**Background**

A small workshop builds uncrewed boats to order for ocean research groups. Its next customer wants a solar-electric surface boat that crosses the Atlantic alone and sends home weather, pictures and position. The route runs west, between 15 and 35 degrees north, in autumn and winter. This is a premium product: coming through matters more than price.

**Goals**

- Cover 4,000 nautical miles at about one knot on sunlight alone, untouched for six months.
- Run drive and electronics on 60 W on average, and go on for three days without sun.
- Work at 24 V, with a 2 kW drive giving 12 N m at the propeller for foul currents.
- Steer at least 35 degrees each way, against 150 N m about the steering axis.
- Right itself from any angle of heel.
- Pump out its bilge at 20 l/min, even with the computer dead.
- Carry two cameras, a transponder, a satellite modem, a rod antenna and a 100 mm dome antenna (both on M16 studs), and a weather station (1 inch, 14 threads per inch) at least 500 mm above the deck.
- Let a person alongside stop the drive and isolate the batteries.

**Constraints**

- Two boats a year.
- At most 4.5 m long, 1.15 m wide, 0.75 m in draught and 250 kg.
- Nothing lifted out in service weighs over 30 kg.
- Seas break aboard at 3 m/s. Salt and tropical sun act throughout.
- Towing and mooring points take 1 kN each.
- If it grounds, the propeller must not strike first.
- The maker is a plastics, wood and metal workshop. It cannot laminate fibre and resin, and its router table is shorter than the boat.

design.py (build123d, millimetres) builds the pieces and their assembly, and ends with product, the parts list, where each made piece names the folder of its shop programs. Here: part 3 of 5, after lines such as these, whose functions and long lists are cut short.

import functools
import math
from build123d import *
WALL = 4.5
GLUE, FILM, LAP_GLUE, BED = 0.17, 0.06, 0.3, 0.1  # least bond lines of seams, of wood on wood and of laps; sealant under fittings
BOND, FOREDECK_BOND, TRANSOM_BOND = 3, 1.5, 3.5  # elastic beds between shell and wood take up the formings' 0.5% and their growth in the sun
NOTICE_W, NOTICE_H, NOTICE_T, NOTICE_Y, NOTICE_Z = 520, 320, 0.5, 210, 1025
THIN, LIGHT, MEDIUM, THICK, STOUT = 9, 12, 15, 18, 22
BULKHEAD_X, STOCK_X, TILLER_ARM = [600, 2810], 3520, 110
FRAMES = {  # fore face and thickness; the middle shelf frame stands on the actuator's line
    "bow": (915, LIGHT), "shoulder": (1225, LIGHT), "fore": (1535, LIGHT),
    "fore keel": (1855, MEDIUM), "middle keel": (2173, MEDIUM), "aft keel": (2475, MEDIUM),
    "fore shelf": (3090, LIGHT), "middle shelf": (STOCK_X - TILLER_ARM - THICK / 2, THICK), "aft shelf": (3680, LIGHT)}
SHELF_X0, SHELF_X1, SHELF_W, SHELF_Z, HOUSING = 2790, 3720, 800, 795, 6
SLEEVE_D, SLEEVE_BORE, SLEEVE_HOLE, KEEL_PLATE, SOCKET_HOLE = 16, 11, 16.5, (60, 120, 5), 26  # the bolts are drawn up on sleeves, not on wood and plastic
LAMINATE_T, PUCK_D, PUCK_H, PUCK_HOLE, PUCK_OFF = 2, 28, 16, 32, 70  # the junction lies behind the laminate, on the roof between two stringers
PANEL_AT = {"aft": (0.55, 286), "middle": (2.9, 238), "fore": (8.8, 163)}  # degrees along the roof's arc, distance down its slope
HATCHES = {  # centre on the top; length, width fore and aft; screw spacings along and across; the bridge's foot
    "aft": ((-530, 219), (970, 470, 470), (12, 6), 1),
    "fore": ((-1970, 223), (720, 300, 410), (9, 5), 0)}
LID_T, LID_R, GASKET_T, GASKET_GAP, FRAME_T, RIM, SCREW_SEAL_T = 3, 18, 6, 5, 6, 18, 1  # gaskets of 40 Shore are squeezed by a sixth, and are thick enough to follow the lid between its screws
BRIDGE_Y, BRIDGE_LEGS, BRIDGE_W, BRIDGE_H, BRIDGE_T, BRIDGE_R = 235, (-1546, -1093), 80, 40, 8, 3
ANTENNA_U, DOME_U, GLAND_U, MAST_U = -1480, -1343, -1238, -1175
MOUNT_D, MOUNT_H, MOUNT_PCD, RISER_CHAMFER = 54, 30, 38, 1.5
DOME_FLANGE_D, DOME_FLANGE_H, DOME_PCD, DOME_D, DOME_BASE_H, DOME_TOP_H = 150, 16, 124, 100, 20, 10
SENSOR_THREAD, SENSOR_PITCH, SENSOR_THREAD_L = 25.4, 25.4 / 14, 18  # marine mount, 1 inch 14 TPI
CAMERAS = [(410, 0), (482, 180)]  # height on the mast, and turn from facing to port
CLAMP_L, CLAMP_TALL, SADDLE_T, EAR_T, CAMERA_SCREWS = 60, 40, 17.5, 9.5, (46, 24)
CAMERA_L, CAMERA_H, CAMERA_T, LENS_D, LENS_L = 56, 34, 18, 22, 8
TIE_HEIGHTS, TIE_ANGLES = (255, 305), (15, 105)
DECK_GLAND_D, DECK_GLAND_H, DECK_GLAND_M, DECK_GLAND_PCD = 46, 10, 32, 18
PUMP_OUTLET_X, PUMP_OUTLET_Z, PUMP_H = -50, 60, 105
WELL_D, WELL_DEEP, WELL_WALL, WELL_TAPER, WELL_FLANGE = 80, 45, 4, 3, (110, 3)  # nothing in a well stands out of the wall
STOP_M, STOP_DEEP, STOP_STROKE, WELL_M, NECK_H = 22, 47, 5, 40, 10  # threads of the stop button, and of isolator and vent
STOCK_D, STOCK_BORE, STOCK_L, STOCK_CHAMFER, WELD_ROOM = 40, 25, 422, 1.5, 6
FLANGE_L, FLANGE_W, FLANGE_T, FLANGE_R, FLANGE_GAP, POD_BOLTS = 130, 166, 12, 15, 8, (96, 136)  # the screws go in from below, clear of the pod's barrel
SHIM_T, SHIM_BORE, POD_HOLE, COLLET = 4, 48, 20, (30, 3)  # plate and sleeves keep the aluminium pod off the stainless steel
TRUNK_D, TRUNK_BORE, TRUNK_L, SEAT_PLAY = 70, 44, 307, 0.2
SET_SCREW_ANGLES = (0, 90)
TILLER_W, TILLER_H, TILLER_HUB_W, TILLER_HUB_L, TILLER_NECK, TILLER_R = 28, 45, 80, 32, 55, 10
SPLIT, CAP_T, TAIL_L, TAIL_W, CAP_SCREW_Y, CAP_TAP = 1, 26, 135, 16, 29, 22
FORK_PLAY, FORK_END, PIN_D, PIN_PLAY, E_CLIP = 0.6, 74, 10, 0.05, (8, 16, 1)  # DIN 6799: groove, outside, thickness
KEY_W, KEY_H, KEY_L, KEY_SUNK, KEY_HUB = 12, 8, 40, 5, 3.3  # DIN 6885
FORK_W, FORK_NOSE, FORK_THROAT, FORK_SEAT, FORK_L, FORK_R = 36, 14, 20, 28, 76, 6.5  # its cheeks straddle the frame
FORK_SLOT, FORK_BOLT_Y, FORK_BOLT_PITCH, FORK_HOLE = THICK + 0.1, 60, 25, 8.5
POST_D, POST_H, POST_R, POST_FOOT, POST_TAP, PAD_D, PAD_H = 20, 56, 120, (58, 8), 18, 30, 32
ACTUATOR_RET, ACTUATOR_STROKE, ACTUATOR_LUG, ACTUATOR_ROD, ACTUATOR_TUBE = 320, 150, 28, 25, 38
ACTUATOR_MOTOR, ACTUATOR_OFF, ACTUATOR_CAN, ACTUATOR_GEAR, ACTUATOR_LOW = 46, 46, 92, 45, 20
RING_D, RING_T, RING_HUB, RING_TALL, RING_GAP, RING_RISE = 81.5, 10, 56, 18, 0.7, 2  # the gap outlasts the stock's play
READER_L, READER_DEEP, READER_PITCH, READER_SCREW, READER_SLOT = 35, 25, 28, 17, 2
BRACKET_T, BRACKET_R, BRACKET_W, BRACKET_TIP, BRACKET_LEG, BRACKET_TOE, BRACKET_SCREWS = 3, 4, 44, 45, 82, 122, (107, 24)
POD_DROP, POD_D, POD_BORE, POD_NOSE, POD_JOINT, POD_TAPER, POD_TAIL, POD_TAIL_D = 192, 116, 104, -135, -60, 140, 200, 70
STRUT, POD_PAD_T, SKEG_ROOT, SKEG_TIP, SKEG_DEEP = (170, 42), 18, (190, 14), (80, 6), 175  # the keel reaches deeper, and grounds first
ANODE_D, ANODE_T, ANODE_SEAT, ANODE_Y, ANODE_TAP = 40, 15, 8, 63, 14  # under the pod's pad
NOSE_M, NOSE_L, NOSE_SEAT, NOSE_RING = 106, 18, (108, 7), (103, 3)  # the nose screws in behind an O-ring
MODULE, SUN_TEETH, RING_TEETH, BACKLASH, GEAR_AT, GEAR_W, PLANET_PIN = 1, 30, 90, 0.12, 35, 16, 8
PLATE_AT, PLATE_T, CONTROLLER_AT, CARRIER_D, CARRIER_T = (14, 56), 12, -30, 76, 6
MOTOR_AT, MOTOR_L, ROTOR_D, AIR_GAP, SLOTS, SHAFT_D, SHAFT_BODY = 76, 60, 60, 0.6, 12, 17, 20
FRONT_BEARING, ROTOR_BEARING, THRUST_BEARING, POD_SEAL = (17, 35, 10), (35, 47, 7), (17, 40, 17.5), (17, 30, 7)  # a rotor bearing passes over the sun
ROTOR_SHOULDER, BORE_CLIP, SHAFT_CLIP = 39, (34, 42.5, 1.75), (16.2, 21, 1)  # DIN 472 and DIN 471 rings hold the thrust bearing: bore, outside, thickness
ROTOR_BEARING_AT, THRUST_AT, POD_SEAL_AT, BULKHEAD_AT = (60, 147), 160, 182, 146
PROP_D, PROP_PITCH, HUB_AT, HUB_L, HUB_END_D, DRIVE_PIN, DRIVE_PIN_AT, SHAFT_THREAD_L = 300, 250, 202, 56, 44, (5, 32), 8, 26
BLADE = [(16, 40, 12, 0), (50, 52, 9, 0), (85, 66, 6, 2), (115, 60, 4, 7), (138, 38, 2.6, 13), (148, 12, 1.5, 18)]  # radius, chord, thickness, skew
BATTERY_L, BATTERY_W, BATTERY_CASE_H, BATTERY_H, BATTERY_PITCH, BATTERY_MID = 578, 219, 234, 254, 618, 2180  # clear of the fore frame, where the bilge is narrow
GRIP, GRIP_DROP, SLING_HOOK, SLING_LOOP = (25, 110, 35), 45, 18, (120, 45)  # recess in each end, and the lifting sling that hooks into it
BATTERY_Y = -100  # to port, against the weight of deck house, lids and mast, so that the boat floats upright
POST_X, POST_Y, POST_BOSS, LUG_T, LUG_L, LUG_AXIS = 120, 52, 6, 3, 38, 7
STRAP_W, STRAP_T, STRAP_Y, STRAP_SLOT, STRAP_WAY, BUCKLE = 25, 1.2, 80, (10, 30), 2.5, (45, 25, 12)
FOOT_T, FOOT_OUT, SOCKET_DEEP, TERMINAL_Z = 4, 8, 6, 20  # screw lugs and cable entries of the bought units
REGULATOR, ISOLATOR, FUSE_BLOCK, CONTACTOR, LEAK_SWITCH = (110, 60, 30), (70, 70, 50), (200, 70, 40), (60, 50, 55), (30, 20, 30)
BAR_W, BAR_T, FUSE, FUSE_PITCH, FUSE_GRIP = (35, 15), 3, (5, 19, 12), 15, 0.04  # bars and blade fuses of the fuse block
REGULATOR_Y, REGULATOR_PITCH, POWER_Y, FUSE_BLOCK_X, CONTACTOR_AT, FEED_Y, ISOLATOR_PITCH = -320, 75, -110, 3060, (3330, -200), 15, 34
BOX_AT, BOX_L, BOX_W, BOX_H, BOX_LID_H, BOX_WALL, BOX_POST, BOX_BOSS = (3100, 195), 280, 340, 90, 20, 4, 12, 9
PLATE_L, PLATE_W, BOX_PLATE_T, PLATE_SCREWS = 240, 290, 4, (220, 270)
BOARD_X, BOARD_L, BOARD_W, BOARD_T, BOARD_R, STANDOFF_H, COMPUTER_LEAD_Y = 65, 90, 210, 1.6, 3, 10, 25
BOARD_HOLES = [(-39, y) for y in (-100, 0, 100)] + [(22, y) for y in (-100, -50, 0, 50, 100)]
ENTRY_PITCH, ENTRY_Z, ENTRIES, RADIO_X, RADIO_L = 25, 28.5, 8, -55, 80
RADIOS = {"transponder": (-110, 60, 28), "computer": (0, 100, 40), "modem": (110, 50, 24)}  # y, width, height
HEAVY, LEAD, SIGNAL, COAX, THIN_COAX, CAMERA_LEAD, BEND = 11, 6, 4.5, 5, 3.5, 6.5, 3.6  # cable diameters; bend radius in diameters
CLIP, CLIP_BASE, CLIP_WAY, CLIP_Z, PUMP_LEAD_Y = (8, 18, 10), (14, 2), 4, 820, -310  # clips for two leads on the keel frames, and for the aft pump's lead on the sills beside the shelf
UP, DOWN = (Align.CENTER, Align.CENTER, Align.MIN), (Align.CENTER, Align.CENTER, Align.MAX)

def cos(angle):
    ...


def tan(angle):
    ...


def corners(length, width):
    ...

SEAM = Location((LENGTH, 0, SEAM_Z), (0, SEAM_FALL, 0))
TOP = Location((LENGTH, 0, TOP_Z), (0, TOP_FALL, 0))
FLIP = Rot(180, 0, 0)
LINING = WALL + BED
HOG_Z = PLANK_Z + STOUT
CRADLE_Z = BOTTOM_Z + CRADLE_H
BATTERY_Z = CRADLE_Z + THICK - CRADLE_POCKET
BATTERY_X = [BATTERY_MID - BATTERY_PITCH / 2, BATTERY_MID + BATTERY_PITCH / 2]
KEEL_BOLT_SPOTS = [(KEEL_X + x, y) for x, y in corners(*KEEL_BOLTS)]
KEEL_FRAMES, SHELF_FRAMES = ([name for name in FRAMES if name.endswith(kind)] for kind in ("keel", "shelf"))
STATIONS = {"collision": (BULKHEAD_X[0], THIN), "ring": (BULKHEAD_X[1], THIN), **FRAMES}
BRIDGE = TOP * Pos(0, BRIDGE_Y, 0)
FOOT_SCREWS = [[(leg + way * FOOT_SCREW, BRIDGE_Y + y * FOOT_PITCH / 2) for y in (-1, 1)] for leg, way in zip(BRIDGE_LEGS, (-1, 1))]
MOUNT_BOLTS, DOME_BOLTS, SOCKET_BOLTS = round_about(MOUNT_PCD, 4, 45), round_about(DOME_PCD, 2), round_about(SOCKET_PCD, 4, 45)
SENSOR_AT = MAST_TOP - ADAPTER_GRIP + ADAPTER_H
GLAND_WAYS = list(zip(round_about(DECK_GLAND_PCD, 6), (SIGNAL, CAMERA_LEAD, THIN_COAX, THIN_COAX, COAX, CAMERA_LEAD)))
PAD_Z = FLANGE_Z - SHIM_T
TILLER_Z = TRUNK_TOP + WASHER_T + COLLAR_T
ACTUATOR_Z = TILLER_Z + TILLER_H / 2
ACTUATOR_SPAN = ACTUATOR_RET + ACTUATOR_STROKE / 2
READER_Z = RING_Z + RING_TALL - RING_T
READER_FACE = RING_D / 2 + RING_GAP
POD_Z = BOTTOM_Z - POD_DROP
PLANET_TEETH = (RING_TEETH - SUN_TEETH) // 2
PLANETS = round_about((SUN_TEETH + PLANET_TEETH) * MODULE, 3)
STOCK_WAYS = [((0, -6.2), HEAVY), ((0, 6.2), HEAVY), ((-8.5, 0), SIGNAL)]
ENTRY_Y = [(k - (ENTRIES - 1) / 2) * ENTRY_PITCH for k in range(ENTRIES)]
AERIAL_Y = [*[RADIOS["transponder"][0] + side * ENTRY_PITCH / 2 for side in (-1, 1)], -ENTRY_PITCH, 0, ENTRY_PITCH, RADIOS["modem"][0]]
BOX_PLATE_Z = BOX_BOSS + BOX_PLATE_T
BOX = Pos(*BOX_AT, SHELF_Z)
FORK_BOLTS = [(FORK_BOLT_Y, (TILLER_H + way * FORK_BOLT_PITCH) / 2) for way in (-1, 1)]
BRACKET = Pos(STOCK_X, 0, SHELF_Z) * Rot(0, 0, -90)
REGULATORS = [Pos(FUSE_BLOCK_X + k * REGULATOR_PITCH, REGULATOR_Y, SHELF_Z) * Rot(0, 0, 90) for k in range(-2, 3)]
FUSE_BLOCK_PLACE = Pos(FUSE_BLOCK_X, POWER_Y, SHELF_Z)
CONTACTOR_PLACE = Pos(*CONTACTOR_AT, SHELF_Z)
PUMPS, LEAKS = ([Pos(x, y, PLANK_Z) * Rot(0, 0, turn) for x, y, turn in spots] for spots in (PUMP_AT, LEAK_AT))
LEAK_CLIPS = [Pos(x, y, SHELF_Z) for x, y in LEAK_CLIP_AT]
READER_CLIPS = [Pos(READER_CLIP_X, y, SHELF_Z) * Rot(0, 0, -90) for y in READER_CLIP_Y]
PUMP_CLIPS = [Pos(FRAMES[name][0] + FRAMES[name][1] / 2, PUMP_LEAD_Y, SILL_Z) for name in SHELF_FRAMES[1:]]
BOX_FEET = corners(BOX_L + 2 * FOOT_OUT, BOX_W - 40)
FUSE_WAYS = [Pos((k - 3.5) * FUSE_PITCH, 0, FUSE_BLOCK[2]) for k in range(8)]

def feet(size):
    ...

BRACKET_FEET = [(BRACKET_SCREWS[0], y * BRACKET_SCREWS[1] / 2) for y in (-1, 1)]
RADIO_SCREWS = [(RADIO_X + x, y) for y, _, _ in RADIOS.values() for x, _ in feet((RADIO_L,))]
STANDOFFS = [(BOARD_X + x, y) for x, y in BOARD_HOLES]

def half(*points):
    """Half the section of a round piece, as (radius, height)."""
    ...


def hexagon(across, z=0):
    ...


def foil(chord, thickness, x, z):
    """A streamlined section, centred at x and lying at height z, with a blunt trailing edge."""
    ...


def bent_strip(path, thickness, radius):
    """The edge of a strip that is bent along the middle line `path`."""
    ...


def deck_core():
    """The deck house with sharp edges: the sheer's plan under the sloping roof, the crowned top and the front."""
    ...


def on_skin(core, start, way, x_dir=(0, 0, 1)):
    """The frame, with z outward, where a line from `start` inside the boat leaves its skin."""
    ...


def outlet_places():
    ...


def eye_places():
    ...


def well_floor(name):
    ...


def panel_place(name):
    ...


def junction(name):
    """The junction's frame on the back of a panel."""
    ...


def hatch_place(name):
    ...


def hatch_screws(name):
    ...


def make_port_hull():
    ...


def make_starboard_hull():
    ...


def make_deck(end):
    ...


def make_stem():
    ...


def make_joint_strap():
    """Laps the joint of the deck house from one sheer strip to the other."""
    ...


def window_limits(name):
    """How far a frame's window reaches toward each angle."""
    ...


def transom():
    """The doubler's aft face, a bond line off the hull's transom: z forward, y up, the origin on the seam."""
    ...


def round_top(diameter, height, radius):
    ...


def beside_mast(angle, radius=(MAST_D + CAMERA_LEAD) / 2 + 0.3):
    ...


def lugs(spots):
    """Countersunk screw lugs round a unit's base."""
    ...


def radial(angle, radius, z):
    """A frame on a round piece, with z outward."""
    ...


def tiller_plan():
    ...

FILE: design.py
def make_tiller():
    with BuildPart() as tiller:
        extrude(tiller_plan(), TILLER_H)
        Box(STOCK_D + 2 * KEY_HUB, KEY_W, TILLER_H, align=UP, mode=Mode.SUBTRACT)
        with BuildSketch(Plane.XZ):
            with Locations((-FORK_END - TILLER_W, TILLER_H / 2)):
                SlotCenterToCenter(2 * TILLER_W, ACTUATOR_ROD + FORK_PLAY)
        extrude(amount=TILLER_HUB_W, both=True, mode=Mode.SUBTRACT)
        with Locations((-TILLER_ARM, 0)):
            Hole(PIN_D / 2)
        with Locations(*[Pos(-SPLIT / 2, y * CAP_SCREW_Y, TILLER_H / 2) * Rot(0, 90, 0) for y in (-1, 1)]):
            Hole(8 / 2, CAP_TAP)
            Hole(6.8 / 2, CAP_TAP + 4)
    return tiller.part


def make_tiller_cap():
    """Its tail meets the padded posts."""
    with BuildPart() as cap:
        with BuildSketch() as plan:
            side = [(SPLIT / 2, TILLER_HUB_W / 2), (CAP_T, TILLER_HUB_W / 2), (CAP_T, TAIL_W / 2), (TAIL_L, TAIL_W / 2)]
            Polygon(*side, *[(x, -y) for x, y in reversed(side)], align=None)
            fillet([v for v in plan.vertices() if v.X == CAP_T and abs(v.Y) < TAIL_W], TILLER_R)
            fillet([v for v in plan.vertices() if v.X == TAIL_L or v.X == CAP_T and abs(v.Y) > CAP_SCREW_Y], 3)
            Circle(STOCK_D / 2, mode=Mode.SUBTRACT)
        extrude(amount=TILLER_H)
        with Locations(*[Pos(CAP_T, y * CAP_SCREW_Y, TILLER_H / 2) * Rot(0, 90, 0) for y in (-1, 1)]):
            Hole(9 / 2)
    return cap.part


def fork_profile():
    with BuildSketch(Plane.YZ) as profile:
        with Locations((-FORK_NOSE, 0)):
            Rectangle(FORK_NOSE + FORK_L, TILLER_H, align=Align.MIN)
        with Locations((FORK_THROAT, TILLER_H / 2)):
            RectangleRounded(FORK_L, ACTUATOR_LUG + FORK_PLAY, FORK_R, align=(Align.MAX, Align.CENTER), mode=Mode.SUBTRACT)
    return profile.sketch


def make_fork():
    """Its seat bears on the frame's edge and its cheeks are bolted through the frame, all in the actuator's line."""
    with BuildPart() as fork:
        extrude(fork_profile(), FORK_W / 2, both=True)
        with Locations((0, FORK_SEAT)):
            Box(FORK_SLOT, FORK_L, TILLER_H, align=(Align.CENTER, Align.MIN, Align.MIN), mode=Mode.SUBTRACT)
        Hole(PIN_D / 2)
        with Locations(*fork_bolts(FORK_W / 2)):
            Hole(FORK_HOLE / 2)
    return fork.part


def fork_bolts(x):
    """The bolts' frames on a cheek, with z outward."""
    return [Pos(x, y, z) * Rot(0, math.copysign(90, x), 0) for y, z in FORK_BOLTS]


def make_stop_post():
    with BuildPart() as post:
        Cylinder((POST_D - PIN_PLAY) / 2, POST_H, align=UP)
        chamfer(post.edges().sort_by(Axis.Z)[-1], 1)
        Cylinder(POST_FOOT[0] / 2, POST_FOOT[1], align=UP)
        with Locations(FLIP):
            Hole(8 / 2, POST_TAP)
            Hole(6.8 / 2, POST_TAP + 4)
    return post.part


def make_stop_pad():
    with BuildPart() as pad:
        Cylinder(PAD_D / 2, PAD_H, align=UP)
        Hole(POST_D / 2)
    return pad.part


def bracket_path():
    low, high = BRACKET_T / 2, READER_Z - SHELF_Z - BRACKET_T / 2
    return [(BRACKET_TIP, high), (BRACKET_LEG, high), (BRACKET_LEG, low), (BRACKET_TOE, low)]


def reader_screws():
    return [(READER_FACE + READER_SCREW, y * READER_PITCH / 2) for y in (-1, 1)]


def make_reader_bracket():
    with BuildPart() as bracket:
        extrude(bent_strip(bracket_path(), BRACKET_T, BRACKET_R), BRACKET_W / 2, both=True)
        with Locations(*reader_screws()):
            Hole(3 / 2)
        with Locations(*[(x, y, BRACKET_T) for x, y in BRACKET_FEET]):
            CounterSinkHole(4.5 / 2, 8 / 2, counter_sink_angle=90)
    return bracket.part


def make_reader():
    with BuildPart() as reader:
        with BuildSketch():
            with Locations((READER_FACE + READER_DEEP / 2, 0)):
                RectangleRounded(READER_DEEP, READER_L, 1.5)
        extrude(amount=RING_T)
        for width, depth in ((3.4, RING_T), (5.8, 3.2)):  # slots, by which the gap is set over a shim
            with BuildSketch(Plane.XY.offset(RING_T)):
                with Locations(*reader_screws()):
                    SlotCenterToCenter(READER_SLOT, width)
            extrude(amount=-depth, mode=Mode.SUBTRACT)
        with Locations(radial(0, READER_FACE + READER_DEEP, RING_T / 2)):
            Hole(SIGNAL / 2 + 0.2, SOCKET_DEEP)
    return reader.part


def make_encoder_ring():
    with BuildPart() as ring:
        Cylinder(RING_HUB / 2, RING_TALL, align=UP)
        with Locations((0, 0, RING_TALL)):
            Cylinder(RING_D / 2, RING_T, align=DOWN)
        Hole(STOCK_D / 2)
        with Locations(*[radial(angle, RING_HUB / 2, (RING_TALL - RING_T) / 2) for angle in SET_SCREW_ANGLES]):
            Hole(4 / 2, RING_HUB / 4)
    return ring.part


def make_actuator_housing():
    """The rear pin is the origin, the rod points along z."""
    gear_top, top = ACTUATOR_LOW + ACTUATOR_GEAR, ACTUATOR_RET - ACTUATOR_ROD
    with BuildPart() as housing:
        with BuildSketch(Plane.XY.offset(ACTUATOR_LOW)):
            with Locations((-ACTUATOR_OFF / 2, 0)):
                SlotCenterToCenter(ACTUATOR_OFF, ACTUATOR_MOTOR + 6)
        extrude(amount=ACTUATOR_GEAR)
        fillet(housing.edges().group_by(Axis.Z)[0] + housing.edges().group_by(Axis.Z)[-1], 2.5)
        Box(ACTUATOR_LUG, ACTUATOR_LUG, ACTUATOR_LOW, align=UP)
        with Locations(Rot(90, 0, 0)):
            Cylinder(ACTUATOR_LUG / 2, ACTUATOR_LUG)
            Hole((PIN_D + 0.2) / 2)
        with Locations((-ACTUATOR_OFF, 0, ACTUATOR_LOW)):
            Cylinder(6, 10, align=DOWN)
            Cylinder(LEAD / 2 + 0.2, 10, align=DOWN, mode=Mode.SUBTRACT)
        with Locations((0, 0, top)):
            Cylinder(ACTUATOR_TUBE / 2, top - gear_top, align=DOWN)
            Cylinder(ACTUATOR_TUBE / 2 + 1.5, 14, align=DOWN)  # end cap with the wiper
            Hole(ACTUATOR_ROD / 2 + 0.15, top - gear_top + 2)
    return housing.part


def make_actuator_rod():
    with BuildPart() as rod:
        with Locations((0, 0, ACTUATOR_ROD / 2)):
            Cylinder(ACTUATOR_ROD / 2, ACTUATOR_RET + ACTUATOR_ROD / 2 - ACTUATOR_LOW - ACTUATOR_GEAR, align=DOWN)
        chamfer(rod.edges().group_by(Axis.Z)[-1], 2)
        with Locations(Rot(90, 0, 0)):
            Hole((PIN_D + 0.2) / 2)
    return rod.part


def make_clevis_pin():
    r, root, groove = (PIN_D - PIN_PLAY) / 2, E_CLIP[0] / 2, -TILLER_H - 0.3
    land = groove - E_CLIP[2] - PIN_PLAY
    with BuildPart() as pin:
        revolve(half((0, 4), (r + 3, 4), (r + 4, 3), (r + 4, 0), (r, 0), (r, groove), (root, groove), (root, land), (r, land), (r, groove - 3.5), (root, groove - 4.7), (0, groove - 4.7)), Axis.Z)
    return pin.part


def make_circlip(bore, outside, thickness, gap):
    with BuildPart() as clip:
        with BuildSketch():
            Circle(outside / 2)
            Circle(bore / 2, mode=Mode.SUBTRACT)
            Rectangle(outside, gap, align=(Align.MIN, Align.CENTER), mode=Mode.SUBTRACT)
        extrude(amount=thickness)
    return clip.part


def make_key():
    with BuildPart() as key:
        with BuildSketch():
            SlotOverall(KEY_L, KEY_W)
        extrude(amount=KEY_H)
    return key.part


def make_o_ring(bore, cord):
    with BuildPart() as ring:
        Torus((bore + cord) / 2, cord / 2)
    return ring.part


def make_lip_seal(shaft, outside, width):
    r, room = shaft / 2, (outside - shaft) / 2
    section = [(0.93, 0), (1, 0.1), (1, 1), (0.72, 1), (0.72, 0.28), (0.36, 0.28), (0.4, 0.95), (0.25, 0.95), (0, 0.72), (0.2, 0.28), (0.2, 0)]
    with BuildPart() as seal:
        revolve(half(*[(r + a * room, b * width) for a, b in section]), Axis.Z)
    return seal.part


# ---- Pod drive; round parts are built along z, which lies along the propeller shaft

def make_pod_housing():
    """Motor barrel, strut, mounting pad and skeg; x runs aft from the stock."""
    # The bores step down aft: bearings, motor and gears are shrunk in from ahead, and the seals are pressed in from the tail
    r, top = POD_D / 2, PAD_Z - POD_Z
    bores = [(NOSE_SEAT[0], POD_JOINT, POD_JOINT + NOSE_SEAT[1]), (NOSE_M, POD_JOINT, POD_JOINT + NOSE_L + 2), (POD_BORE, POD_JOINT, BULKHEAD_AT),
             (ROTOR_BEARING[1], BULKHEAD_AT, ROTOR_BEARING_AT[1] + ROTOR_BEARING[2]), (THRUST_BEARING[1], BULKHEAD_AT, THRUST_AT + THRUST_BEARING[2]),
             (BORE_CLIP[1], THRUST_AT - BORE_CLIP[2], THRUST_AT), (POD_SEAL[1], BULKHEAD_AT, POD_TAIL)]
    with BuildPart() as housing:
        with BuildSketch():
            with BuildLine():
                barrel = Polyline((POD_TAIL, POD_TAIL_D / 2), (POD_TAIL, 0), (POD_JOINT, 0), (POD_JOINT, r), (POD_TAPER, r))
                TangentArc(barrel @ 1, barrel @ 0, tangent=(1, 0))
            make_face()
        revolve(axis=Axis.X)
        extrude(foil(*STRUT, POD_JOINT + STRUT[0] / 2 + 5, 0), top, dir=(0, 0, 1))
        with BuildSketch(Plane.XY.offset(top)):
            RectangleRounded(FLANGE_L, FLANGE_W, FLANGE_R)
        extrude(amount=-POD_PAD_T)
        loft([foil(*SKEG_ROOT, POD_TAPER - SKEG_ROOT[0] / 2, -r + 10).face(), foil(*SKEG_TIP, POD_TAIL - SKEG_TIP[0] / 2 - 10, -SKEG_DEEP).face()])
        for d, start, end in bores:
            with Locations(radial(0, start, 0)):
                Cylinder(d / 2, end - start, align=UP, mode=Mode.SUBTRACT)
        Cylinder(STOCK_BORE / 2, top, align=UP, mode=Mode.SUBTRACT)
        with Locations(*[(x, y, top) for x, y in corners(*POD_BOLTS)]):
            Hole(POD_HOLE / 2, POD_PAD_T)
        with Locations(*anode_seats()):
            Hole(6 / 2, ANODE_TAP)
    return housing.part


def anode_seats():
    return [Pos(0, side * ANODE_Y, PAD_Z - POD_Z - POD_PAD_T) * FLIP for side in (-1, 1)]


def make_housing_anode():
    with BuildPart() as anode:
        add(round_top(ANODE_D, ANODE_T, 8))
        with Locations((0, 0, ANODE_T)):
            CounterBoreHole(6.6 / 2, 11 / 2, ANODE_T - ANODE_SEAT)
    return anode.part


def make_pod_nose():
    wall = (POD_D - POD_BORE) / 2
    with BuildPart() as nose:
        for inset, mode in ((0, Mode.ADD), (wall + 3, Mode.SUBTRACT)):
            with BuildSketch(Plane.XZ):
                Ellipse(POD_D / 2 - inset, POD_JOINT - POD_NOSE - inset)
                Rectangle(POD_D, 2 * POD_D, align=(Align.MIN, Align.MAX), mode=Mode.INTERSECT)
            revolve(axis=Axis.Z, mode=mode)
        bore, collar, root, thread = POD_BORE / 2 - 3, (NOSE_SEAT[0] - SEAT_PLAY) / 2, NOSE_RING[0] / 2, NOSE_M / 2
        revolve(half((bore, 0), (collar, 0), (collar, 2), (root, 2), (root, NOSE_SEAT[1] - 1), (thread, NOSE_SEAT[1] - 1), (thread, NOSE_L), (bore, NOSE_L)), Axis.Z)
    return nose.part


def make_pod_controller():
    """A round board with capacitors ahead, and power switches and the terminal block aft."""
    with BuildPart() as controller:
        Cylinder(POD_BORE / 2, 2, align=UP)
        with PolarLocations(28, 6):
            Cylinder(8, 25, align=DOWN)
        with PolarLocations(42, 6, 30):
            Box(10, 15, 7, align=UP)
        Box(24, 32, 10 - CONTROLLER_AT, align=UP)
    return controller.part


def make_bearing_plate(bearing, lip=0):
    with BuildPart() as plate:
        Cylinder(POD_BORE / 2, PLATE_T, align=UP)
        with Locations((0, 0, PLATE_T)):
            Hole(bearing[1] / 2 - 3)
            Hole(bearing[1] / 2, PLATE_T - lip)
        with PolarLocations(36, 6):
            Hole(8)
    return plate.part

def gear_outline(teeth, inner=False):
    """Involute teeth of 20 degrees, one centred on x; `inner` gives the space inside a ring gear."""
    pitch = teeth * MODULE / 2
    base = pitch * cos(20)
    root, tip = (pitch - MODULE, pitch + 1.25 * MODULE) if inner else (pitch - 1.25 * MODULE, pitch + MODULE)

    def flank(r, middle, side):
        pressure = math.acos(min(base / r, 1))
        spread = math.pi / 2 / teeth + (BACKLASH if inner else -BACKLASH) / 2 / pitch + tan(20) - math.radians(20) - math.tan(pressure) + pressure
        return Vector(r, 0).rotate(Axis.Z, middle + side * math.degrees(spread))

    edges = []
    for middle in (360 * k / teeth for k in range(teeth)):
        edges += [Edge.make_three_point_arc(*[flank(r, middle, side) for r in (root, pitch, tip)]) for side in (-1, 1)]
        edges += [Edge.make_line(flank(tip, middle, -1), flank(tip, middle, 1)), Edge.make_line(flank(root, middle, 1), flank(root, middle + 360 / teeth, -1))]
    return Face(Wire(edges))


def make_ring_gear():
    with BuildPart() as ring:
        Cylinder(POD_BORE / 2, GEAR_W, align=UP)
        extrude(Rot(0, 0, 180 / RING_TEETH) * gear_outline(RING_TEETH, inner=True), GEAR_W, dir=(0, 0, 1), mode=Mode.SUBTRACT)
    return ring.part


def make_planet():
    with BuildPart() as planet:
        extrude(Rot(0, 0, 180 / PLANET_TEETH) * gear_outline(PLANET_TEETH), GEAR_W, dir=(0, 0, 1))
        Hole((PLANET_PIN + PIN_PLAY) / 2)
    return planet.part


def make_rotor():
    """A hollow shaft with the magnet drum, and the sun gear on its nose."""
    with BuildPart() as rotor:
        extrude(Pos(0, 0, GEAR_AT) * gear_outline(SUN_TEETH), GEAR_W, dir=(0, 0, 1))
        with Locations((0, 0, GEAR_AT + GEAR_W)):
            Cylinder(ROTOR_BEARING[0] / 2, ROTOR_BEARING_AT[1] + ROTOR_BEARING[2] - GEAR_AT - GEAR_W, align=UP)
        with Locations((0, 0, ROTOR_BEARING_AT[1])):
            Cylinder(ROTOR_SHOULDER / 2, ROTOR_BEARING_AT[1] - ROTOR_BEARING_AT[0] - ROTOR_BEARING[2], align=DOWN)
        with Locations((0, 0, MOTOR_AT)):
            Cylinder(ROTOR_D / 2, MOTOR_L, align=UP)
        Cylinder((SHAFT_BODY + 1) / 2, POD_TAIL, align=UP, mode=Mode.SUBTRACT)
    return rotor.part


def stator_slots():
    with BuildSketch() as slots:
        with PolarLocations((POD_BORE + ROTOR_D) / 4 - 1, SLOTS):
            RectangleRounded(13, 11, 3)
    return slots.sketch


def make_stator():
    with BuildPart() as stator:
        Cylinder(POD_BORE / 2, MOTOR_L, align=UP)
        Hole(ROTOR_D / 2 + AIR_GAP)
        extrude(stator_slots(), MOTOR_L, mode=Mode.SUBTRACT)
    return stator.part


def make_winding():
    with BuildPart() as winding:
        extrude(stator_slots(), MOTOR_L)
        for low, high in ((-6, 0), (MOTOR_L, MOTOR_L + 6)):
            revolve(half((ROTOR_D / 2 + 2, low), (POD_BORE / 2 - 4, low), (POD_BORE / 2 - 4, high), (ROTOR_D / 2 + 2, high)), Axis.Z)
    return winding.part


def make_pod_shaft():
    """The planet carrier, and the shaft that runs back through the rotor."""
    shoulder = HUB_AT + HUB_L - 0.5
    with BuildPart() as shaft:
        revolve(half((0, PLATE_AT[0] + 1), (SHAFT_D / 2, PLATE_AT[0] + 1), (SHAFT_D / 2, shoulder), (10 / 2, shoulder), (10 / 2, shoulder + SHAFT_THREAD_L), (0, shoulder + SHAFT_THREAD_L)), Axis.Z)
        with Locations((0, 0, THRUST_AT + THRUST_BEARING[2])):
            add(make_washer(*SHAFT_CLIP), mode=Mode.SUBTRACT)  # the circlip's groove
        with Locations((0, 0, GEAR_AT - 0.5)):
            Cylinder(SHAFT_BODY / 2, THRUST_AT - GEAR_AT + 0.5, align=UP)  # its shoulder meets the thrust bearing
            Cylinder(CARRIER_D / 2, CARRIER_T, align=DOWN)
            with Locations(*PLANETS):
                Cylinder(PLANET_PIN / 2, GEAR_W + 3, align=UP)
        with Locations(radial(0, 0, HUB_AT + DRIVE_PIN_AT)):
            Hole(DRIVE_PIN[0] / 2)
    return shaft.part


def make_bearing_ring(bearing, inner):
    bore, outside, width = bearing
    race = bore / 2 + (outside - bore) / 6
    low, high = (bore / 2, race) if inner else (race + 0.05, outside / 2)
    with BuildPart() as ring:
        revolve(half((low, 0), (high, 0), (high, width), (low, width)), Axis.Z)
    return ring.part


def make_propeller():
    with BuildPart() as blade:
        for radius, chord, thickness, skew in BLADE:
            with BuildSketch(Plane.YZ.offset(radius)):
                with Locations(Pos(0, HUB_L / 2) * Rot(0, 0, math.degrees(math.atan(PROP_PITCH / (2 * math.pi * radius)))) * Pos(skew, 0)):
                    Ellipse(chord / 2, thickness / 2)
        loft()
    with BuildPart() as propeller:
        Cone(POD_TAIL_D / 2, HUB_END_D / 2, HUB_L, align=UP)
        with PolarLocations(0, 3):
            add(blade.part)
        Hole((SHAFT_D + 0.1) / 2)
        Box(DRIVE_PIN[1] + 2, DRIVE_PIN[0] + 0.1, DRIVE_PIN_AT + DRIVE_PIN[0] / 2, align=UP, mode=Mode.SUBTRACT)
    return propeller.part


def make_anode():
    with BuildPart() as anode:
        Cone(17, 8, 30, align=UP)
        fillet(anode.edges().sort_by(Axis.Z)[-1], 6)
        Cylinder(10 / 2, 16, align=UP, mode=Mode.SUBTRACT)
    return anode.part


# ---- Batteries and electrics

def make_battery():
    with BuildPart() as battery:
        with BuildSketch():
            RectangleRounded(BATTERY_L, BATTERY_W, 15)
        extrude(amount=BATTERY_CASE_H)
        fillet(battery.faces().sort_by(Axis.Z)[-1].edges(), 6)
        with Locations(*[(x * BATTERY_L / 2, 0, BATTERY_CASE_H - GRIP_DROP) for x in (-1, 1)]):
            Box(2 * GRIP[0], *GRIP[1:], mode=Mode.SUBTRACT)
        with Locations(*[(POST_X, y * POST_Y, BATTERY_CASE_H) for y in (-1, 1)]):
            Cylinder(12, POST_BOSS, align=UP)
            Cylinder(8 / 2, BATTERY_H - BATTERY_CASE_H, align=UP)
    return battery.part


def make_strap():
    """Runs lengthwise round a battery and the cradle; the buckle lies on top, at the end under the hatch."""
    high = BATTERY_Z + BATTERY_CASE_H - CRADLE_Z
    with BuildPart() as strap:
        with BuildSketch(Plane.XZ):
            for grow, mode in ((STRAP_T, Mode.ADD), (0, Mode.SUBTRACT)):
                with BuildSketch(mode=mode) as loop:
                    with Locations((0, high / 2)):
                        Rectangle(BATTERY_L + 2 * grow, high + 2 * grow)
                    fillet(loop.vertices().group_by(Axis.Y)[-1], 6 + grow)
        extrude(amount=STRAP_W / 2, both=True)
        with Locations((BATTERY_L / 2 - BUCKLE[0], 0, high)):
            Box(*BUCKLE, align=UP)
    return strap.part


def make_sling():
    """Hooks into both grips, and stands up in the middle for a hand or a line from the hatch."""
    end, hook, top = BATTERY_L / 2 + 1 + STRAP_T / 2, BATTERY_CASE_H - GRIP_DROP + (GRIP[2] - STRAP_T) / 2, BATTERY_CASE_H + STRAP_T / 2 + BED
    span, rise = SLING_LOOP
    side = [(end - SLING_HOOK, hook), (end, hook), (end, top), (span, top), (span / 2, top + rise)]
    with BuildPart() as sling:
        extrude(bent_strip(side + [(-x, z) for x, z in reversed(side)], STRAP_T, 1), STRAP_W / 2, both=True)
    return sling.part


def make_lug(fused):
    with BuildPart() as lug:
        with BuildSketch():
            Circle(9)
            Rectangle(16, 12, align=(Align.MIN, Align.CENTER))
        extrude(amount=LUG_T)
        Hole(8.4 / 2)
        if fused:
            with Locations((LUG_L, 0, 0)):
                Box(LUG_L - 13, 24, 22, align=(Align.MAX, Align.CENTER, Align.MIN))
        with Locations(radial(0, LUG_L, LUG_AXIS + 0.1)):
            Cylinder(LUG_AXIS, LUG_L - 13, align=DOWN)
            Hole(HEAVY / 2 + 0.2, SOCKET_DEEP)
    return lug.part


def make_terminal_cap():
    with BuildPart() as cap:
        add(round_top(20, 14, 4))
        extrude(hexagon(12.8), 12, mode=Mode.SUBTRACT)
    return cap.part


def make_clip():
    """Its two ways run along x."""
    with BuildPart() as clip:
        Box(CLIP_BASE[0], CLIP[1], CLIP_BASE[1], align=UP)
        Box(*CLIP, align=UP)
        fillet(clip.edges().filter_by(Axis.X).group_by(Axis.Z)[-1], 3)
        with Locations(*[clip_way(side) * Rot(0, 90, 0) for side in (-1, 1)]):
            Cylinder(LEAD / 2 + 0.3, CLIP[0], mode=Mode.SUBTRACT)
    return clip.part


def clip_way(side):
    return Pos(0, side * CLIP_WAY, (CLIP_BASE[1] + CLIP[2]) / 2 - 0.5)


@functools.cache
def clip_places(side):
    """On the inner edges of the keel frames, from fore to aft, with z inboard."""
    edges = [(FRAMES[name][0] + FRAMES[name][1] / 2, window_limits(name)[90 - side * 90] - BED) for name in KEEL_FRAMES]
    return [Plane((x, side * y, CLIP_Z), x_dir=(1, 0, 0), z_dir=(0, -side, 0)).location for x, y in edges]


def entry(size, face, along=0, z=TERMINAL_Z):
    """A cable entry's frame, with z outward, on the side of a unit that looks toward `face` degrees, or on its top."""
    if face == "top":
        return Pos(along, 0, size[2])
    return Rot(0, 0, face) * Pos(size[face % 180 // 90] / 2, along, z) * Rot(0, 90, 0)


ENTRY = {  # the cable entries of each unit: frame, cable
    "regulator": {"panel": (entry(REGULATOR, "top", -30), LEAD), "out": (entry(REGULATOR, 0), LEAD)},
    "isolator": {name: (Pos(x, y, -WELL_WALL - ISOLATOR[2]) * FLIP, d) for name, (x, y), d in
                 zip(("pod in", "pod out", "box in", "box out"), corners(ISOLATOR_PITCH, ISOLATOR_PITCH), (HEAVY, HEAVY, LEAD, LEAD))},
    "battery isolator": {name: (Pos(x, y, -WELL_WALL - ISOLATOR[2]) * FLIP, HEAVY) for name, (x, y) in
                         zip(("fore plus in", "fore plus out", "aft plus in", "aft plus out"), corners(ISOLATOR_PITCH, ISOLATOR_PITCH))},
    "fuse block": {"fore plus": (entry(FUSE_BLOCK, 180, 3), HEAVY), "aft plus": (entry(FUSE_BLOCK, 180, 21), HEAVY),
                   "fore minus": (entry(FUSE_BLOCK, 90, 75), HEAVY), "aft minus": (entry(FUSE_BLOCK, 90, 50), HEAVY),
                   "pod plus": (entry(FUSE_BLOCK, 0, -FEED_Y), HEAVY), "pod minus": (entry(FUSE_BLOCK, 0, 22), HEAVY), "box": (entry(FUSE_BLOCK, 90, -70), LEAD),
                   "fore pump": (entry(FUSE_BLOCK, "top", -75), LEAD), "aft pump": (entry(FUSE_BLOCK, "top", 75), LEAD),
                   **{k: (entry(FUSE_BLOCK, 270, (k - 2) * ENTRY_PITCH), LEAD) for k in range(5)}},
    "contactor": {"in": (entry(CONTACTOR, 180), HEAVY), "out": (entry(CONTACTOR, 0), HEAVY), "coil": (entry(CONTACTOR, "top"), SIGNAL)},
    "leak switch": {"out": (entry(LEAK_SWITCH, "top"), SIGNAL)}}


def make_unit(name, size):
    """A potted unit with two screw lugs and its cable entries."""
    with BuildPart() as unit:
        with BuildSketch():
            RectangleRounded(*size[:2], 4)
        extrude(amount=size[2])
        fillet(unit.faces().sort_by(Axis.Z)[-1].edges(), 2)
        add(lugs(feet(size)))
        for frame, d in ENTRY[name].values():
            with Locations(frame):
                Hole(d / 2 + 0.2, SOCKET_DEEP)
    return unit.part


def spindle(play):
    with BuildPart() as stub:
        revolve(half((0, 0), (6 + play, 0), (6 + play, play - 4), (10 + play, play - 4), (10 + play, -8 - play), (0, -8 - play)), Axis.Z)
    return stub.part


def make_isolator(name):
    """Its threaded neck passes through the floor of a well, which is z = 0."""
    with BuildPart() as isolator:
        with BuildSketch(Plane.XY.offset(-WELL_WALL)):
            RectangleRounded(*ISOLATOR[:2], 8)
        extrude(amount=-ISOLATOR[2])
        with Locations((0, 0, NECK_H)):
            Cylinder(WELL_M / 2, NECK_H + WELL_WALL, align=DOWN)
            add(spindle(0.1), mode=Mode.SUBTRACT)
        for frame, d in ENTRY[name].values():
            with Locations(frame):
                Hole(d / 2 + 0.2, SOCKET_DEEP)
    return isolator.part


def make_bus_bar(side):
    """The positive bar lies to port, with a contact for each fuse and a riser for each pump; the negative one to starboard."""
    length, width = (size - 2 * SOCKET_DEEP for size in FUSE_BLOCK[:2])
    with BuildPart() as bar:
        with Locations((0, side * width / 2, TERMINAL_Z)):
            Box(length, BAR_W[side > 0], BAR_T, align=(Align.CENTER, Align.MAX if side > 0 else Align.MIN, Align.CENTER))
        if side < 0:
            with Locations(*[ENTRY["fuse block"][name][0] * Pos(0, 0, -SOCKET_DEEP) for name in ("fore pump", "aft pump")]):
                Cylinder(LEAD / 2, FUSE_BLOCK[2] - SOCKET_DEEP - TERMINAL_Z, align=DOWN)
            with Locations(*[way * Pos(0, 0, -FUSE[2] / 2) for way in FUSE_WAYS]):
                Box(BAR_T, 2 * BAR_T, FUSE_BLOCK[2] - FUSE[2] / 2 - TERMINAL_Z, align=DOWN)
    return bar.part


def make_fuse_block():
    with BuildPart() as housing:
        add(make_unit("fuse block", FUSE_BLOCK))
        add([make_bus_bar(side) for side in (-1, 1)], mode=Mode.SUBTRACT)
        with Locations(*FUSE_WAYS):
            Box(FUSE[0] - FUSE_GRIP, FUSE[1], FUSE[2] / 2, align=DOWN, mode=Mode.SUBTRACT)
    return housing.part


def make_fuse():
    with BuildPart() as fuse:
        Box(*FUSE)
        fillet(fuse.faces().sort_by(Axis.Z)[-1].edges(), 1)
    return fuse.part


def make_isolator_knob():
    with BuildPart() as knob:
        add(spindle(0))
        Cylinder(18, 6, align=UP)
        Box(34, 10, 24, align=UP)
        fillet(knob.faces().sort_by(Axis.Z)[-1].edges(), 3)
    return knob.part


def gland_places():
    aft = [Pos(BOX_L / 2, y, ENTRY_Z) * Rot(0, 90, 0) for y in ENTRY_Y]
    return aft + [Pos(-BOX_L / 2, y, ENTRY_Z) * Rot(0, -90, 0) for y in AERIAL_Y]


def lid_screws():
    return corners(BOX_L - 2 * BOX_POST + 4, BOX_W - 2 * BOX_POST + 4)


def box_half(height):
    with BuildPart() as shell:
        with BuildSketch():
            RectangleRounded(BOX_L, BOX_W, BOX_POST)
        extrude(amount=height)
        offset(amount=-BOX_WALL, openings=shell.faces().sort_by(Axis.Z)[-1])
        with Locations(*lid_screws()):
            Cylinder(BOX_POST * 2 / 3, height, align=UP)
    return shell.part


def make_box():
    with BuildPart() as box:
        add(box_half(BOX_H))
        add(lugs(BOX_FEET))
        with Locations(*corners(*PLATE_SCREWS)):
            Cylinder(6, BOX_BOSS, align=UP)
        with Locations(*[(x, y, BOX_BOSS) for x, y in corners(*PLATE_SCREWS)]):
            Hole(4 / 2, BOX_BOSS - 2)
        with Locations(*[(x, y, BOX_H) for x, y in lid_screws()]):
            Hole(4 / 2, 14)
        with Locations(*gland_places()):
            Hole(12 / 2, BOX_WALL)
    return box.part


def make_box_lid():
    with BuildPart() as lid:
        add(box_half(BOX_LID_H))
        with Locations(*lid_screws()):
            Hole(4.5 / 2)
    return lid.part


def make_box_plate():
    with BuildPart() as plate:
        with BuildSketch():
            RectangleRounded(PLATE_L, PLATE_W, 6)
        extrude(amount=BOX_PLATE_T)
        with Locations(*corners(*PLATE_SCREWS)):
            Hole(4.5 / 2)
        with Locations(*STANDOFFS, *RADIO_SCREWS):
            Hole(3 / 2)
    return plate.part


def make_radio(name):
    """A cased module in the box; the computer has cooling fins."""
    y, width, height = RADIOS[name]
    size = (RADIO_L, width, height)
    with BuildPart() as module:
        with BuildSketch():
            RectangleRounded(RADIO_L, width, 4)
        extrude(amount=height)
        with Locations(*feet(size)):
            Cylinder(FOOT_OUT + 1, 2, align=UP)
            Hole(3.4 / 2)
        if name == "computer":
            with Locations((0, 0, height)):
                with GridLocations(0, 8, 1, 11):
                    Box(RADIO_L, 4, 10, align=DOWN, mode=Mode.SUBTRACT)
        with Locations(*[entry(size, 180, y - at, ENTRY_Z - BOX_PLATE_Z) for at in AERIAL_Y if abs(at - y) < width / 2]):
            Hole(CAMERA_LEAD / 2 + 0.2, SOCKET_DEEP)
    return module.part


def make_helm_board():
    with BuildPart() as board:
        with BuildSketch():
            RectangleRounded(BOARD_L, BOARD_W, BOARD_R)
        extrude(amount=BOARD_T)
        with Locations(*BOARD_HOLES):
            Hole(3.2 / 2)
    return board.part


# ---- Standard parts

def make_screw(kind, d, length):
    """Socket, button, pan and hexagon heads; the shank points down from the face that bears."""
    across, high = {"socket": {3: (5.5, 3), 4: (7, 4), 5: (8.5, 5), 6: (10, 6), 8: (13, 8), 10: (16, 10)}, "button": {5: (9.5, 2.75)}, "pan": {3: (5.6, 2.4), 4: (8, 3.1)}, "hexagon": {8: (13, 5.3), 10: (16, 6.4)}}[kind][d]
    with BuildPart() as screw:
        Cylinder(d / 2, length, align=DOWN)
        if kind == "hexagon":
            extrude(hexagon(across), high)
        else:
            add(round_top(across, high, high * (0.1 if kind == "socket" else 0.75)))
            extrude(hexagon(0.65 * d, high), -0.55 * high, mode=Mode.SUBTRACT)
    return screw.part


def make_countersunk(d, length, head, point=0):
    with BuildPart() as screw:
        revolve(half((0, 0), (head / 2, 0), (d / 2, (d - head) / 2), (d / 2, 0.5 + point - length), (0.2 if point else d / 2 - 0.5, -length), (0, -length)), Axis.Z)
        extrude(hexagon(0.6 * d), -0.4 * d, mode=Mode.SUBTRACT)
    return screw.part


def make_set_screw(d, length):
    with BuildPart() as screw:
        Cylinder(d / 2, length, align=DOWN)
        chamfer(screw.edges().sort_by(Axis.Z)[0], 0.1 * d)
        extrude(hexagon(d / 2), -0.6 * d, mode=Mode.SUBTRACT)
    return screw.part


def make_nut(d, across, high, total=None):
    """With `total`, a nylon insert stands on the hexagon."""
    with BuildPart() as nut:
        extrude(hexagon(across), high)
        if total:
            Cylinder(across / 2 - 0.2, total, align=UP)
        Hole(d / 2)
    return nut.part


def make_washer(bore, outside, thickness):
    with BuildPart() as washer:
        Cylinder(outside / 2, thickness, align=UP)
        Hole(bore / 2)
    return washer.part


def make_drive_pin():
    with BuildPart() as pin:
        Cylinder(DRIVE_PIN[0] / 2, DRIVE_PIN[1], align=UP)
        chamfer(pin.edges().filter_by(GeomType.CIRCLE), 0.5)
    return pin.part


def make_standoff():
    with BuildPart() as standoff:
        extrude(hexagon(5.5), STANDOFF_H)
        Cylinder(3 / 2, 6, align=DOWN)
        with Locations((0, 0, STANDOFF_H)):
            Hole(3 / 2, 6)
    return standoff.part


def make_gland():
    with BuildPart() as gland:
        extrude(hexagon(15), 3.5)
        revolve(half((0, -8), (6, -8), (6, 5.5), (8.4, 5.5), (8.4, 16), (6, 22), (0, 22)), Axis.Z)
        Hole(7 / 2)
    return gland.part


# ---- Cable runs

def at(frame, *offset):
    return (frame * Pos(*offset)).position


def run(d, finish, *knees, ends=("hull", "hull"), held=1):
    """A cable along straight lines that are bent at each knee; its last `held` points move with the second body."""
    knees = [Vector(knee) for knee in knees]
    ways = [(b - a).normalized() for a, b in zip(knees, knees[1:])]
    points = [(knees[0], ways[0])]
    for knee, before, after in zip(knees[1:], ways, ways[1:]):
        back = BEND * d * tan(before.get_angle(after) / 2)
        points += [(knee - before * back, before), (knee + after * back, after)] if back > 0.5 else [(knee, after)]
    points.append((knees[-1], ways[-1]))
    return {"d": d, "finish": finish, "through": [[ends[k >= len(points) - held], list(p), list(way)] for k, (p, way) in enumerate(points)]}


def plug(frame, lead):
    """The bottom of a cable entry, and the first knee outside it."""
    return [at(frame, 0, 0, -SOCKET_DEEP), at(frame, 0, 0, lead)]


def raised(point, z):
    return Vector(point.X, point.Y, z)


def arch(d, finish, start, z, end, *via, **held):
    """From one entry up to the height z, across, and down to the other."""
    def leg(knees):
        return knees[:-1] + [raised(knees[-1], z)] if abs((knees[-1] - knees[-2]).normalized().Z) > 0.99 else knees + [raised(knees[-1], z)]
    return run(d, finish, *leg(start), *[(x, y, z) for x, y in via], *leg(end)[::-1], **held)


def isolator(name, unit, lead=60):
    return plug(well_floor(unit) * ENTRY[unit][name][0], lead)


def to_isolator(d, finish, start, name, unit="isolator"):
    """From the end of `start` up, and across to the back of an isolator."""
    end = isolator(name, unit)
    return run(d, finish, *start, raised(start[-1], end[1].Z), *end[::-1])


def power_cables():
    def battery(k, side, entry_name, lead):
        """Aft over the batteries, between the other's sling and post; then plus goes up to the battery isolator, and minus down to the fuse block."""
        start, end = plug(BATTERY_POSTS[side][k] * radial(0, LUG_L, LUG_AXIS + 0.1), 30), block(entry_name, lead)
        lane = [(BATTERY_X[1] + x, BATTERY_Y + side * POST_Y / 2) for x in (-2 * POST_X, POST_X + LUG_L) if k == 0]
        over = [(x, y, start[0].Z) for x, y in [*lane, (SHELF_X0, end[1].Y)]]
        if side < 0:
            return to_isolator(HEAVY, "red rubber", [*start, *over, Vector(SHELF_X0 + 80, end[1].Y, start[0].Z)], f"{entry_name} in", "battery isolator")
        return run(HEAVY, "black rubber", *start, *over, (SHELF_X0 + 100, end[1].Y, end[1].Z), *end[::-1])

    def contactor(name, lead=55):
        return plug(CONTACTOR_PLACE * ENTRY["contactor"][name][0], lead)

    def pod(way):
        return [Vector(STOCK_X + way[0], way[1], z) for z in (POD_Z + 12, SHELF_Z)]

    return [
        battery(0, -1, "fore plus", 30), battery(1, -1, "aft plus", 30), battery(0, 1, "fore minus", 55), battery(1, 1, "aft minus", 80),
        *[to_isolator(HEAVY, "red rubber", block(name, 45), f"{name} out", "battery isolator") for name in ("fore plus", "aft plus")],
        to_isolator(HEAVY, "red rubber", block("pod plus", 45), "pod in"),
        to_isolator(HEAVY, "red rubber", contactor("in"), "pod out"),
        arch(HEAVY, "red rubber", contactor("out", 95), SHELF_Z + 245, pod(STOCK_WAYS[0][0]), ends=("hull", "pod"), held=2),
        arch(HEAVY, "black rubber", block("pod minus", 200), SHELF_Z + 275, pod(STOCK_WAYS[1][0]), ends=("hull", "pod"), held=2),
        arch(SIGNAL, "grey rubber", terminal(2), SHELF_Z + 190, pod(STOCK_WAYS[2][0]), ends=("hull", "pod"), held=2)]


def block(name, lead=30):
    return plug(FUSE_BLOCK_PLACE * ENTRY["fuse block"][name][0], lead)


def terminal(k, lead=55):
    """From a terminal of the helm board out through its gland."""
    return [at(BOX, x, ENTRY_Y[k], ENTRY_Z) for x in (BOARD_X + BOARD_L / 2 - 2, BOX_L / 2 + lead)]


def clipped(side, way):
    """Through the clips of one side, from fore to aft, with a straight lead-in at each end."""
    ways = [place * clip_way(way) for place in clip_places(side)]
    return [at(ways[0], -60, 0, 0), *[place.position for place in ways], at(ways[-1], 45, 0, 0)]


def solar_cables():
    cables = []
    for k, (name, rise) in enumerate([("fore", 135), ("middle", 155), ("fore lid", 180), ("aft", 100), ("aft lid", 195)]):
        z = SHELF_Z + rise
        puck = plug(panel_place(name) * junction(name) * Pos(0, 0, -PUCK_H) * FLIP, 105 if name == "fore" else 35)
        down = plug(REGULATORS[k] * ENTRY["regulator"]["panel"][0], 30)
        window = [(BULKHEAD_X[1] - 100, -200 + 25 * k, z)] if puck[0].X < BULKHEAD_X[1] else []
        window += [(FRAMES["fore shelf"][0] - 30, REGULATOR_Y + 60, z)] * (name == "aft")
        drop = [] if name in PANEL_AT else [raised(puck[1], SHELF_Z + 295)]  # slack to lift the lid and pull the plug
        held = clipped(-1, -1) if name == "fore" else []
        cables.append(run(LEAD, "black rubber", puck[0], *(drop or puck[1:]), *held, *window, raised(down[0], z - 20), down[0]))
        cables.append(run(LEAD, "black rubber", *plug(REGULATORS[k] * ENTRY["regulator"]["out"][0], 35), *block(k)[::-1]))
    return cables


def service_cables():
    def pump(k):
        return plug(PUMPS[k] * Pos(0, 0, PUMP_H), 30)

    def leak(k):
        return plug(LEAKS[k] * ENTRY["leak switch"]["out"][0], 30)

    def from_bilge(start, rise, way):
        """Up from the keel plank, out to starboard, and aft through the clips."""
        clips = clipped(1, way)
        return [start, raised(start, CRADLE_Z + rise), (start.X, clips[0].Y - 60, CRADLE_Z + rise + 60), *clips]

    def on_shelf(clips, way):
        """Straight through each clip on the shelf or beside it."""
        return [at(clip * clip_way(way), x, 0, 0) for clip in clips for x in (-30, 30)]

    level, side, over = SHELF_Z + ENTRY_Z, BOX_AT[1] + BOX_W / 2 + 25, BULKHEAD_X[1] + 35
    reader = plug(BRACKET * Pos(0, 0, READER_Z - SHELF_Z) * radial(0, READER_FACE + READER_DEEP, RING_T / 2), 50)
    actuator = [at(ACTUATOR, -ACTUATOR_OFF, 0, z) for z in (ACTUATOR_LOW, -40)]
    stop = plug(well_floor("stop") * Pos(0, 0, -STOP_DEEP) * FLIP, 50)
    fore_leak, fuse_top = terminal(7, 45), SHELF_Z + 120
    return [
        run(LEAD, "black rubber", *from_bilge(pump(0)[0], 200, 1), (over, side - 20, fuse_top), (over, 0, fuse_top), raised(block("fore pump")[0], fuse_top), block("fore pump")[0]),
        run(LEAD, "black rubber", *block("aft pump"), (FUSE_BLOCK_X + 140, PUMP_LEAD_Y + 20, SHELF_Z + 55), *on_shelf(PUMP_CLIPS, 1), *pump(1)[::-1]),
        to_isolator(LEAD, "black rubber", block("box", 50), "box in"),
        to_isolator(LEAD, "black rubber", terminal(0, 50), "box out"),
        arch(SIGNAL, "grey rubber", terminal(1, 75), SHELF_Z + 95, plug(CONTACTOR_PLACE * ENTRY["contactor"]["coil"][0], 30)),
        run(SIGNAL, "grey rubber", *terminal(3, 75), *on_shelf(READER_CLIPS, -1), *reader[::-1]),
        arch(LEAD, "black rubber", terminal(4, 75), SHELF_Z + 115, actuator, ends=("hull", "actuator"), held=3),
        run(SIGNAL, "grey rubber", *terminal(5, 75), raised(terminal(5, 75)[1], stop[1].Z), *stop[::-1]),
        run(SIGNAL, "grey rubber", *terminal(6, 45), *on_shelf(LEAK_CLIPS, 1), raised(leak(1)[0], CRADLE_Z + 60), leak(1)[0]),
        run(SIGNAL, "grey rubber", *fore_leak, (fore_leak[1].X, side, level), (SHELF_X0, side, level), *from_bilge(leak(0)[0], 60, -1)[::-1])]


def box_cables():
    """Short leads from the computer to the helm board, the transponder and the modem."""
    z, edge = ENTRY_Z, RADIOS["computer"][1] / 2
    return [run(SIGNAL, "grey rubber", at(BOX, RADIO_X + RADIO_L / 2, COMPUTER_LEAD_Y, z), at(BOX, BOARD_X - BOARD_L / 2 + 2, COMPUTER_LEAD_Y, z)),
            *[run(SIGNAL, "grey rubber", at(BOX, RADIO_X, math.copysign(edge, y), z), at(BOX, RADIO_X, y - math.copysign(width / 2, y), z)) for y, width, _ in RADIOS.values() if y]]


def mast_cables():
    """Each runs from its unit on the bridge through the deck gland to a module in the box."""
    def cable(way, finish, aerial, low, outside):
        (x, y), d = GLAND_WAYS[way]
        socket = at(BOX, RADIO_X - RADIO_L / 2 + SOCKET_DEEP, AERIAL_Y[aerial], ENTRY_Z)
        knee = at(BOX, -BOX_L / 2 - 85, AERIAL_Y[aerial], ENTRY_Z)
        lead = run(d, finish, at(BRIDGE, GLAND_U + x, y, DECK_GLAND_H), at(BRIDGE, GLAND_U + x, y, -low), raised(knee, SHELF_Z + 145), knee, socket)
        origin = at(BRIDGE, 0, 0, 0)
        lead["through"][:0] = [["hull", list(at(BRIDGE, *p)), list((at(BRIDGE, *way) - origin).normalized())] for p, way in outside]
        return lead

    def hop(way, u, top):
        """Down from a stud, under the bridge, and over into the gland."""
        (x, y), d = GLAND_WAYS[way]
        toward, r = math.copysign(1, GLAND_U - u), 3.2 * d
        return [((u, 0, top), (0, 0, -1)), ((u, 0, DECK_GLAND_H + 2 * r), (0, 0, -1)), ((u + toward * r, 0, DECK_GLAND_H + r), (toward, 0, 0)),
                ((GLAND_U + x - toward * r, y, DECK_GLAND_H + r), (toward, 0, 0))]

    def by_mast(angle, h, way, *radius):
        x, y = beside_mast(angle, *radius)
        return (MAST_U + x, y, h), way

    down, out = (0, 0, -1), SADDLE_T + CAMERA_T / 2
    (low, _), (high, _) = CAMERAS
    antenna = hop(4, ANTENNA_U, BRIDGE_H + MOUNT_H)
    antenna[1:3] = [((ANTENNA_U, 0, 30), down), ((ANTENNA_U + 24, -4, 7), (1, -0.2, 0)), ((ANTENNA_U + 70, -14, 7), (1, 0, 0)), ((DOME_U + 25, -16, 23), (1, 0.05, 0.1))]
    domes = []
    for way, y, past in ((2, 2, 12), (3, -2, 7)):  # side by side in the stud, and round the flange's nut
        stud, drop, (low_point, _), gland = hop(way, DOME_U, BRIDGE_H + DOME_FLANGE_H)
        domes.append([*[((u, y, z), down) for (u, _, z), _ in (stud, drop)], ((DOME_U + 15, y + 2, low_point[2]), (1, 0.2, 0)), ((DOME_U + DOME_PCD / 2, past, low_point[2]), (1, 0, 0)), gland])
    port = [((MAST_U - CAMERA_L / 2 + 4, -out, low), (-1, 0, 0)), ((MAST_U - 34, -out, low), (-1, 0, 0)), ((MAST_U - 56, -out, low - 22), down), ((MAST_U - 34, -out + 2, low - 44), (1, 0.1, -0.2)),
            by_mast(-45, low - 64, (0.7, 0.7, -0.6), 19), *[by_mast(TIE_ANGLES[0], h, down) for h in (TIE_HEIGHTS[1] + 4, TIE_HEIGHTS[0])],
            by_mast(-45, 180, (-0.4, -0.4, -1), 17), by_mast(-140, 132, (-0.35, 0.2, -1), 18), ((MAST_U - 30, -8, 92), (-0.7, 0, -1)), ((GLAND_U + GLAND_WAYS[5][0][0], GLAND_WAYS[5][0][1], BRIDGE_H - 5), down)]
    starboard = [((MAST_U + CAMERA_L / 2 - 4, out, high), (1, 0, 0)), ((MAST_U + 58, out, high + 3), (1, 0, 0)), ((MAST_U + 90, out, high - 26), down), ((MAST_U + 52, out, high - 72), (-1, 0, -0.8)),
                 by_mast(75, low - 55, (-0.5, -0.2, -1), 20), *[by_mast(TIE_ANGLES[1], h, down) for h in (TIE_HEIGHTS[1] + 4, TIE_HEIGHTS[0])],
                 by_mast(125, 145, (-0.1, -0.05, -1), 17), ((MAST_U - 34, 11, 88), (-0.7, 0, -1)), ((GLAND_U + GLAND_WAYS[1][0][0], GLAND_WAYS[1][0][1], BRIDGE_H - 5), down)]
    return [cable(4, "white rubber", 0, 165, antenna), cable(3, "black rubber", 1, 195, domes[1]), cable(5, "#f05a1e rubber", 2, 105, port),
            cable(0, "black rubber", 3, 75, hop(0, MAST_U, SENSOR_AT + SENSOR_THREAD_L + 3)), cable(1, "#f05a1e rubber", 4, 105, starboard), cable(2, "black rubber", 5, 150, domes[0])]


# ---- Places of the copies
ACTUATOR = Plane((STOCK_X - TILLER_ARM, ACTUATOR_SPAN, ACTUATOR_Z), x_dir=(-1, 0, 0), z_dir=(0, -1, 0)).location
POD = Pos(STOCK_X, 0, POD_Z)
STRIPS = [SEAM * Rot(turn, 0, 0) for turn in (0, 180)]
KEEL_BOLT_PLACES = [Pos(*spot, HOG_Z + KEEL_PLATE[2]) for spot in KEEL_BOLT_SPOTS]
POD_SCREW_SEATS = [Pos(STOCK_X + x, y, PAD_Z - POD_PAD_T) * FLIP for x, y in corners(*POD_BOLTS)]
BATTERY_POSTS = {side: [Pos(x + POST_X, BATTERY_Y + side * POST_Y, BATTERY_Z + BATTERY_CASE_H + POST_BOSS) for x in BATTERY_X] for side in (-1, 1)}
CAMERA_PLACES = [BRIDGE * Pos(MAST_U, 0, h) * Rot(0, 0, turn) * Rot(90, 0, 0) for h, turn in CAMERAS]
BRIDGE_BOLTS = {name: [BRIDGE * Pos(u + x, y, BRIDGE_H) for x, y in spots] for name, u, spots in
                (("mount", ANTENNA_U, MOUNT_BOLTS), ("dome", DOME_U, DOME_BOLTS), ("socket", MAST_U, SOCKET_BOLTS))}
PINS = [Pos(STOCK_X - TILLER_ARM, y, TILLER_Z + TILLER_H) for y in (0, ACTUATOR_SPAN)]
BEARINGS = {"front": [PLATE_AT[0] + 1], "rotor": ROTOR_BEARING_AT, "thrust": [THRUST_AT]}


def on_stock(z):
    return Pos(STOCK_X, 0, z)


def on_shaft(station):
    return POD * radial(0, station, 0)


def across(x):
    return Plane.YZ.offset(x).location


def each(piece, places):
    return [place * piece for place in places]


if __name__ == "__main__":
    eyes, outlets = eye_places(), outlet_places()
    eye_backs = [eye * Pos(0, 0, -t) * FLIP for eye, t in zip(eyes, (*[WALL + FILM + TRANSOM_BOND + THICK] * 2, THIN + MEDIUM))]
    stop, vent, switch, battery_switch = map(well_floor, ("stop", "vent", "isolator", "battery isolator"))
    behind = Pos(0, 0, -WELL_WALL) * FLIP
    notice = on_skin(deck_core, (STOCK_X, NOTICE_Y, NOTICE_Z), (1, 0, 0))
    inside = Pos(0, 0, -LINING) * FLIP
    antenna, dome = BRIDGE * Pos(ANTENNA_U, 0, BRIDGE_H + MOUNT_H), BRIDGE * Pos(DOME_U, 0, BRIDGE_H + DOME_FLANGE_H)

    frames = {name: across(x) for name, (x, _) in STATIONS.items()}
    doubler = SEAM * transom().location
    foot_seats = [TOP * Pos(*spot, BRIDGE_T) for foot in FOOT_SCREWS for spot in foot]
    hoses = [(k, outlet) for k in range(2) for outlet in range(2)]
    lid_seats = [hatch_place(name) * Pos(*spot, GASKET_GAP + LID_T) for name in HATCHES for spot in hatch_screws(name)]
    nut_seat = HUB_AT + HUB_L
    assembly = Compound(children=[
        SEAM * make_port_hull(),  # Port hull-1
        SEAM * make_starboard_hull(),  # Starboard hull-1
        SEAM * make_stem(),  # Stem-1
        SEAM * make_deck("fore"),  # Fore deck house-1
        SEAM * make_deck("aft"),  # Aft deck house-1
        SEAM * make_joint_strap(),  # Deck joint strap-1
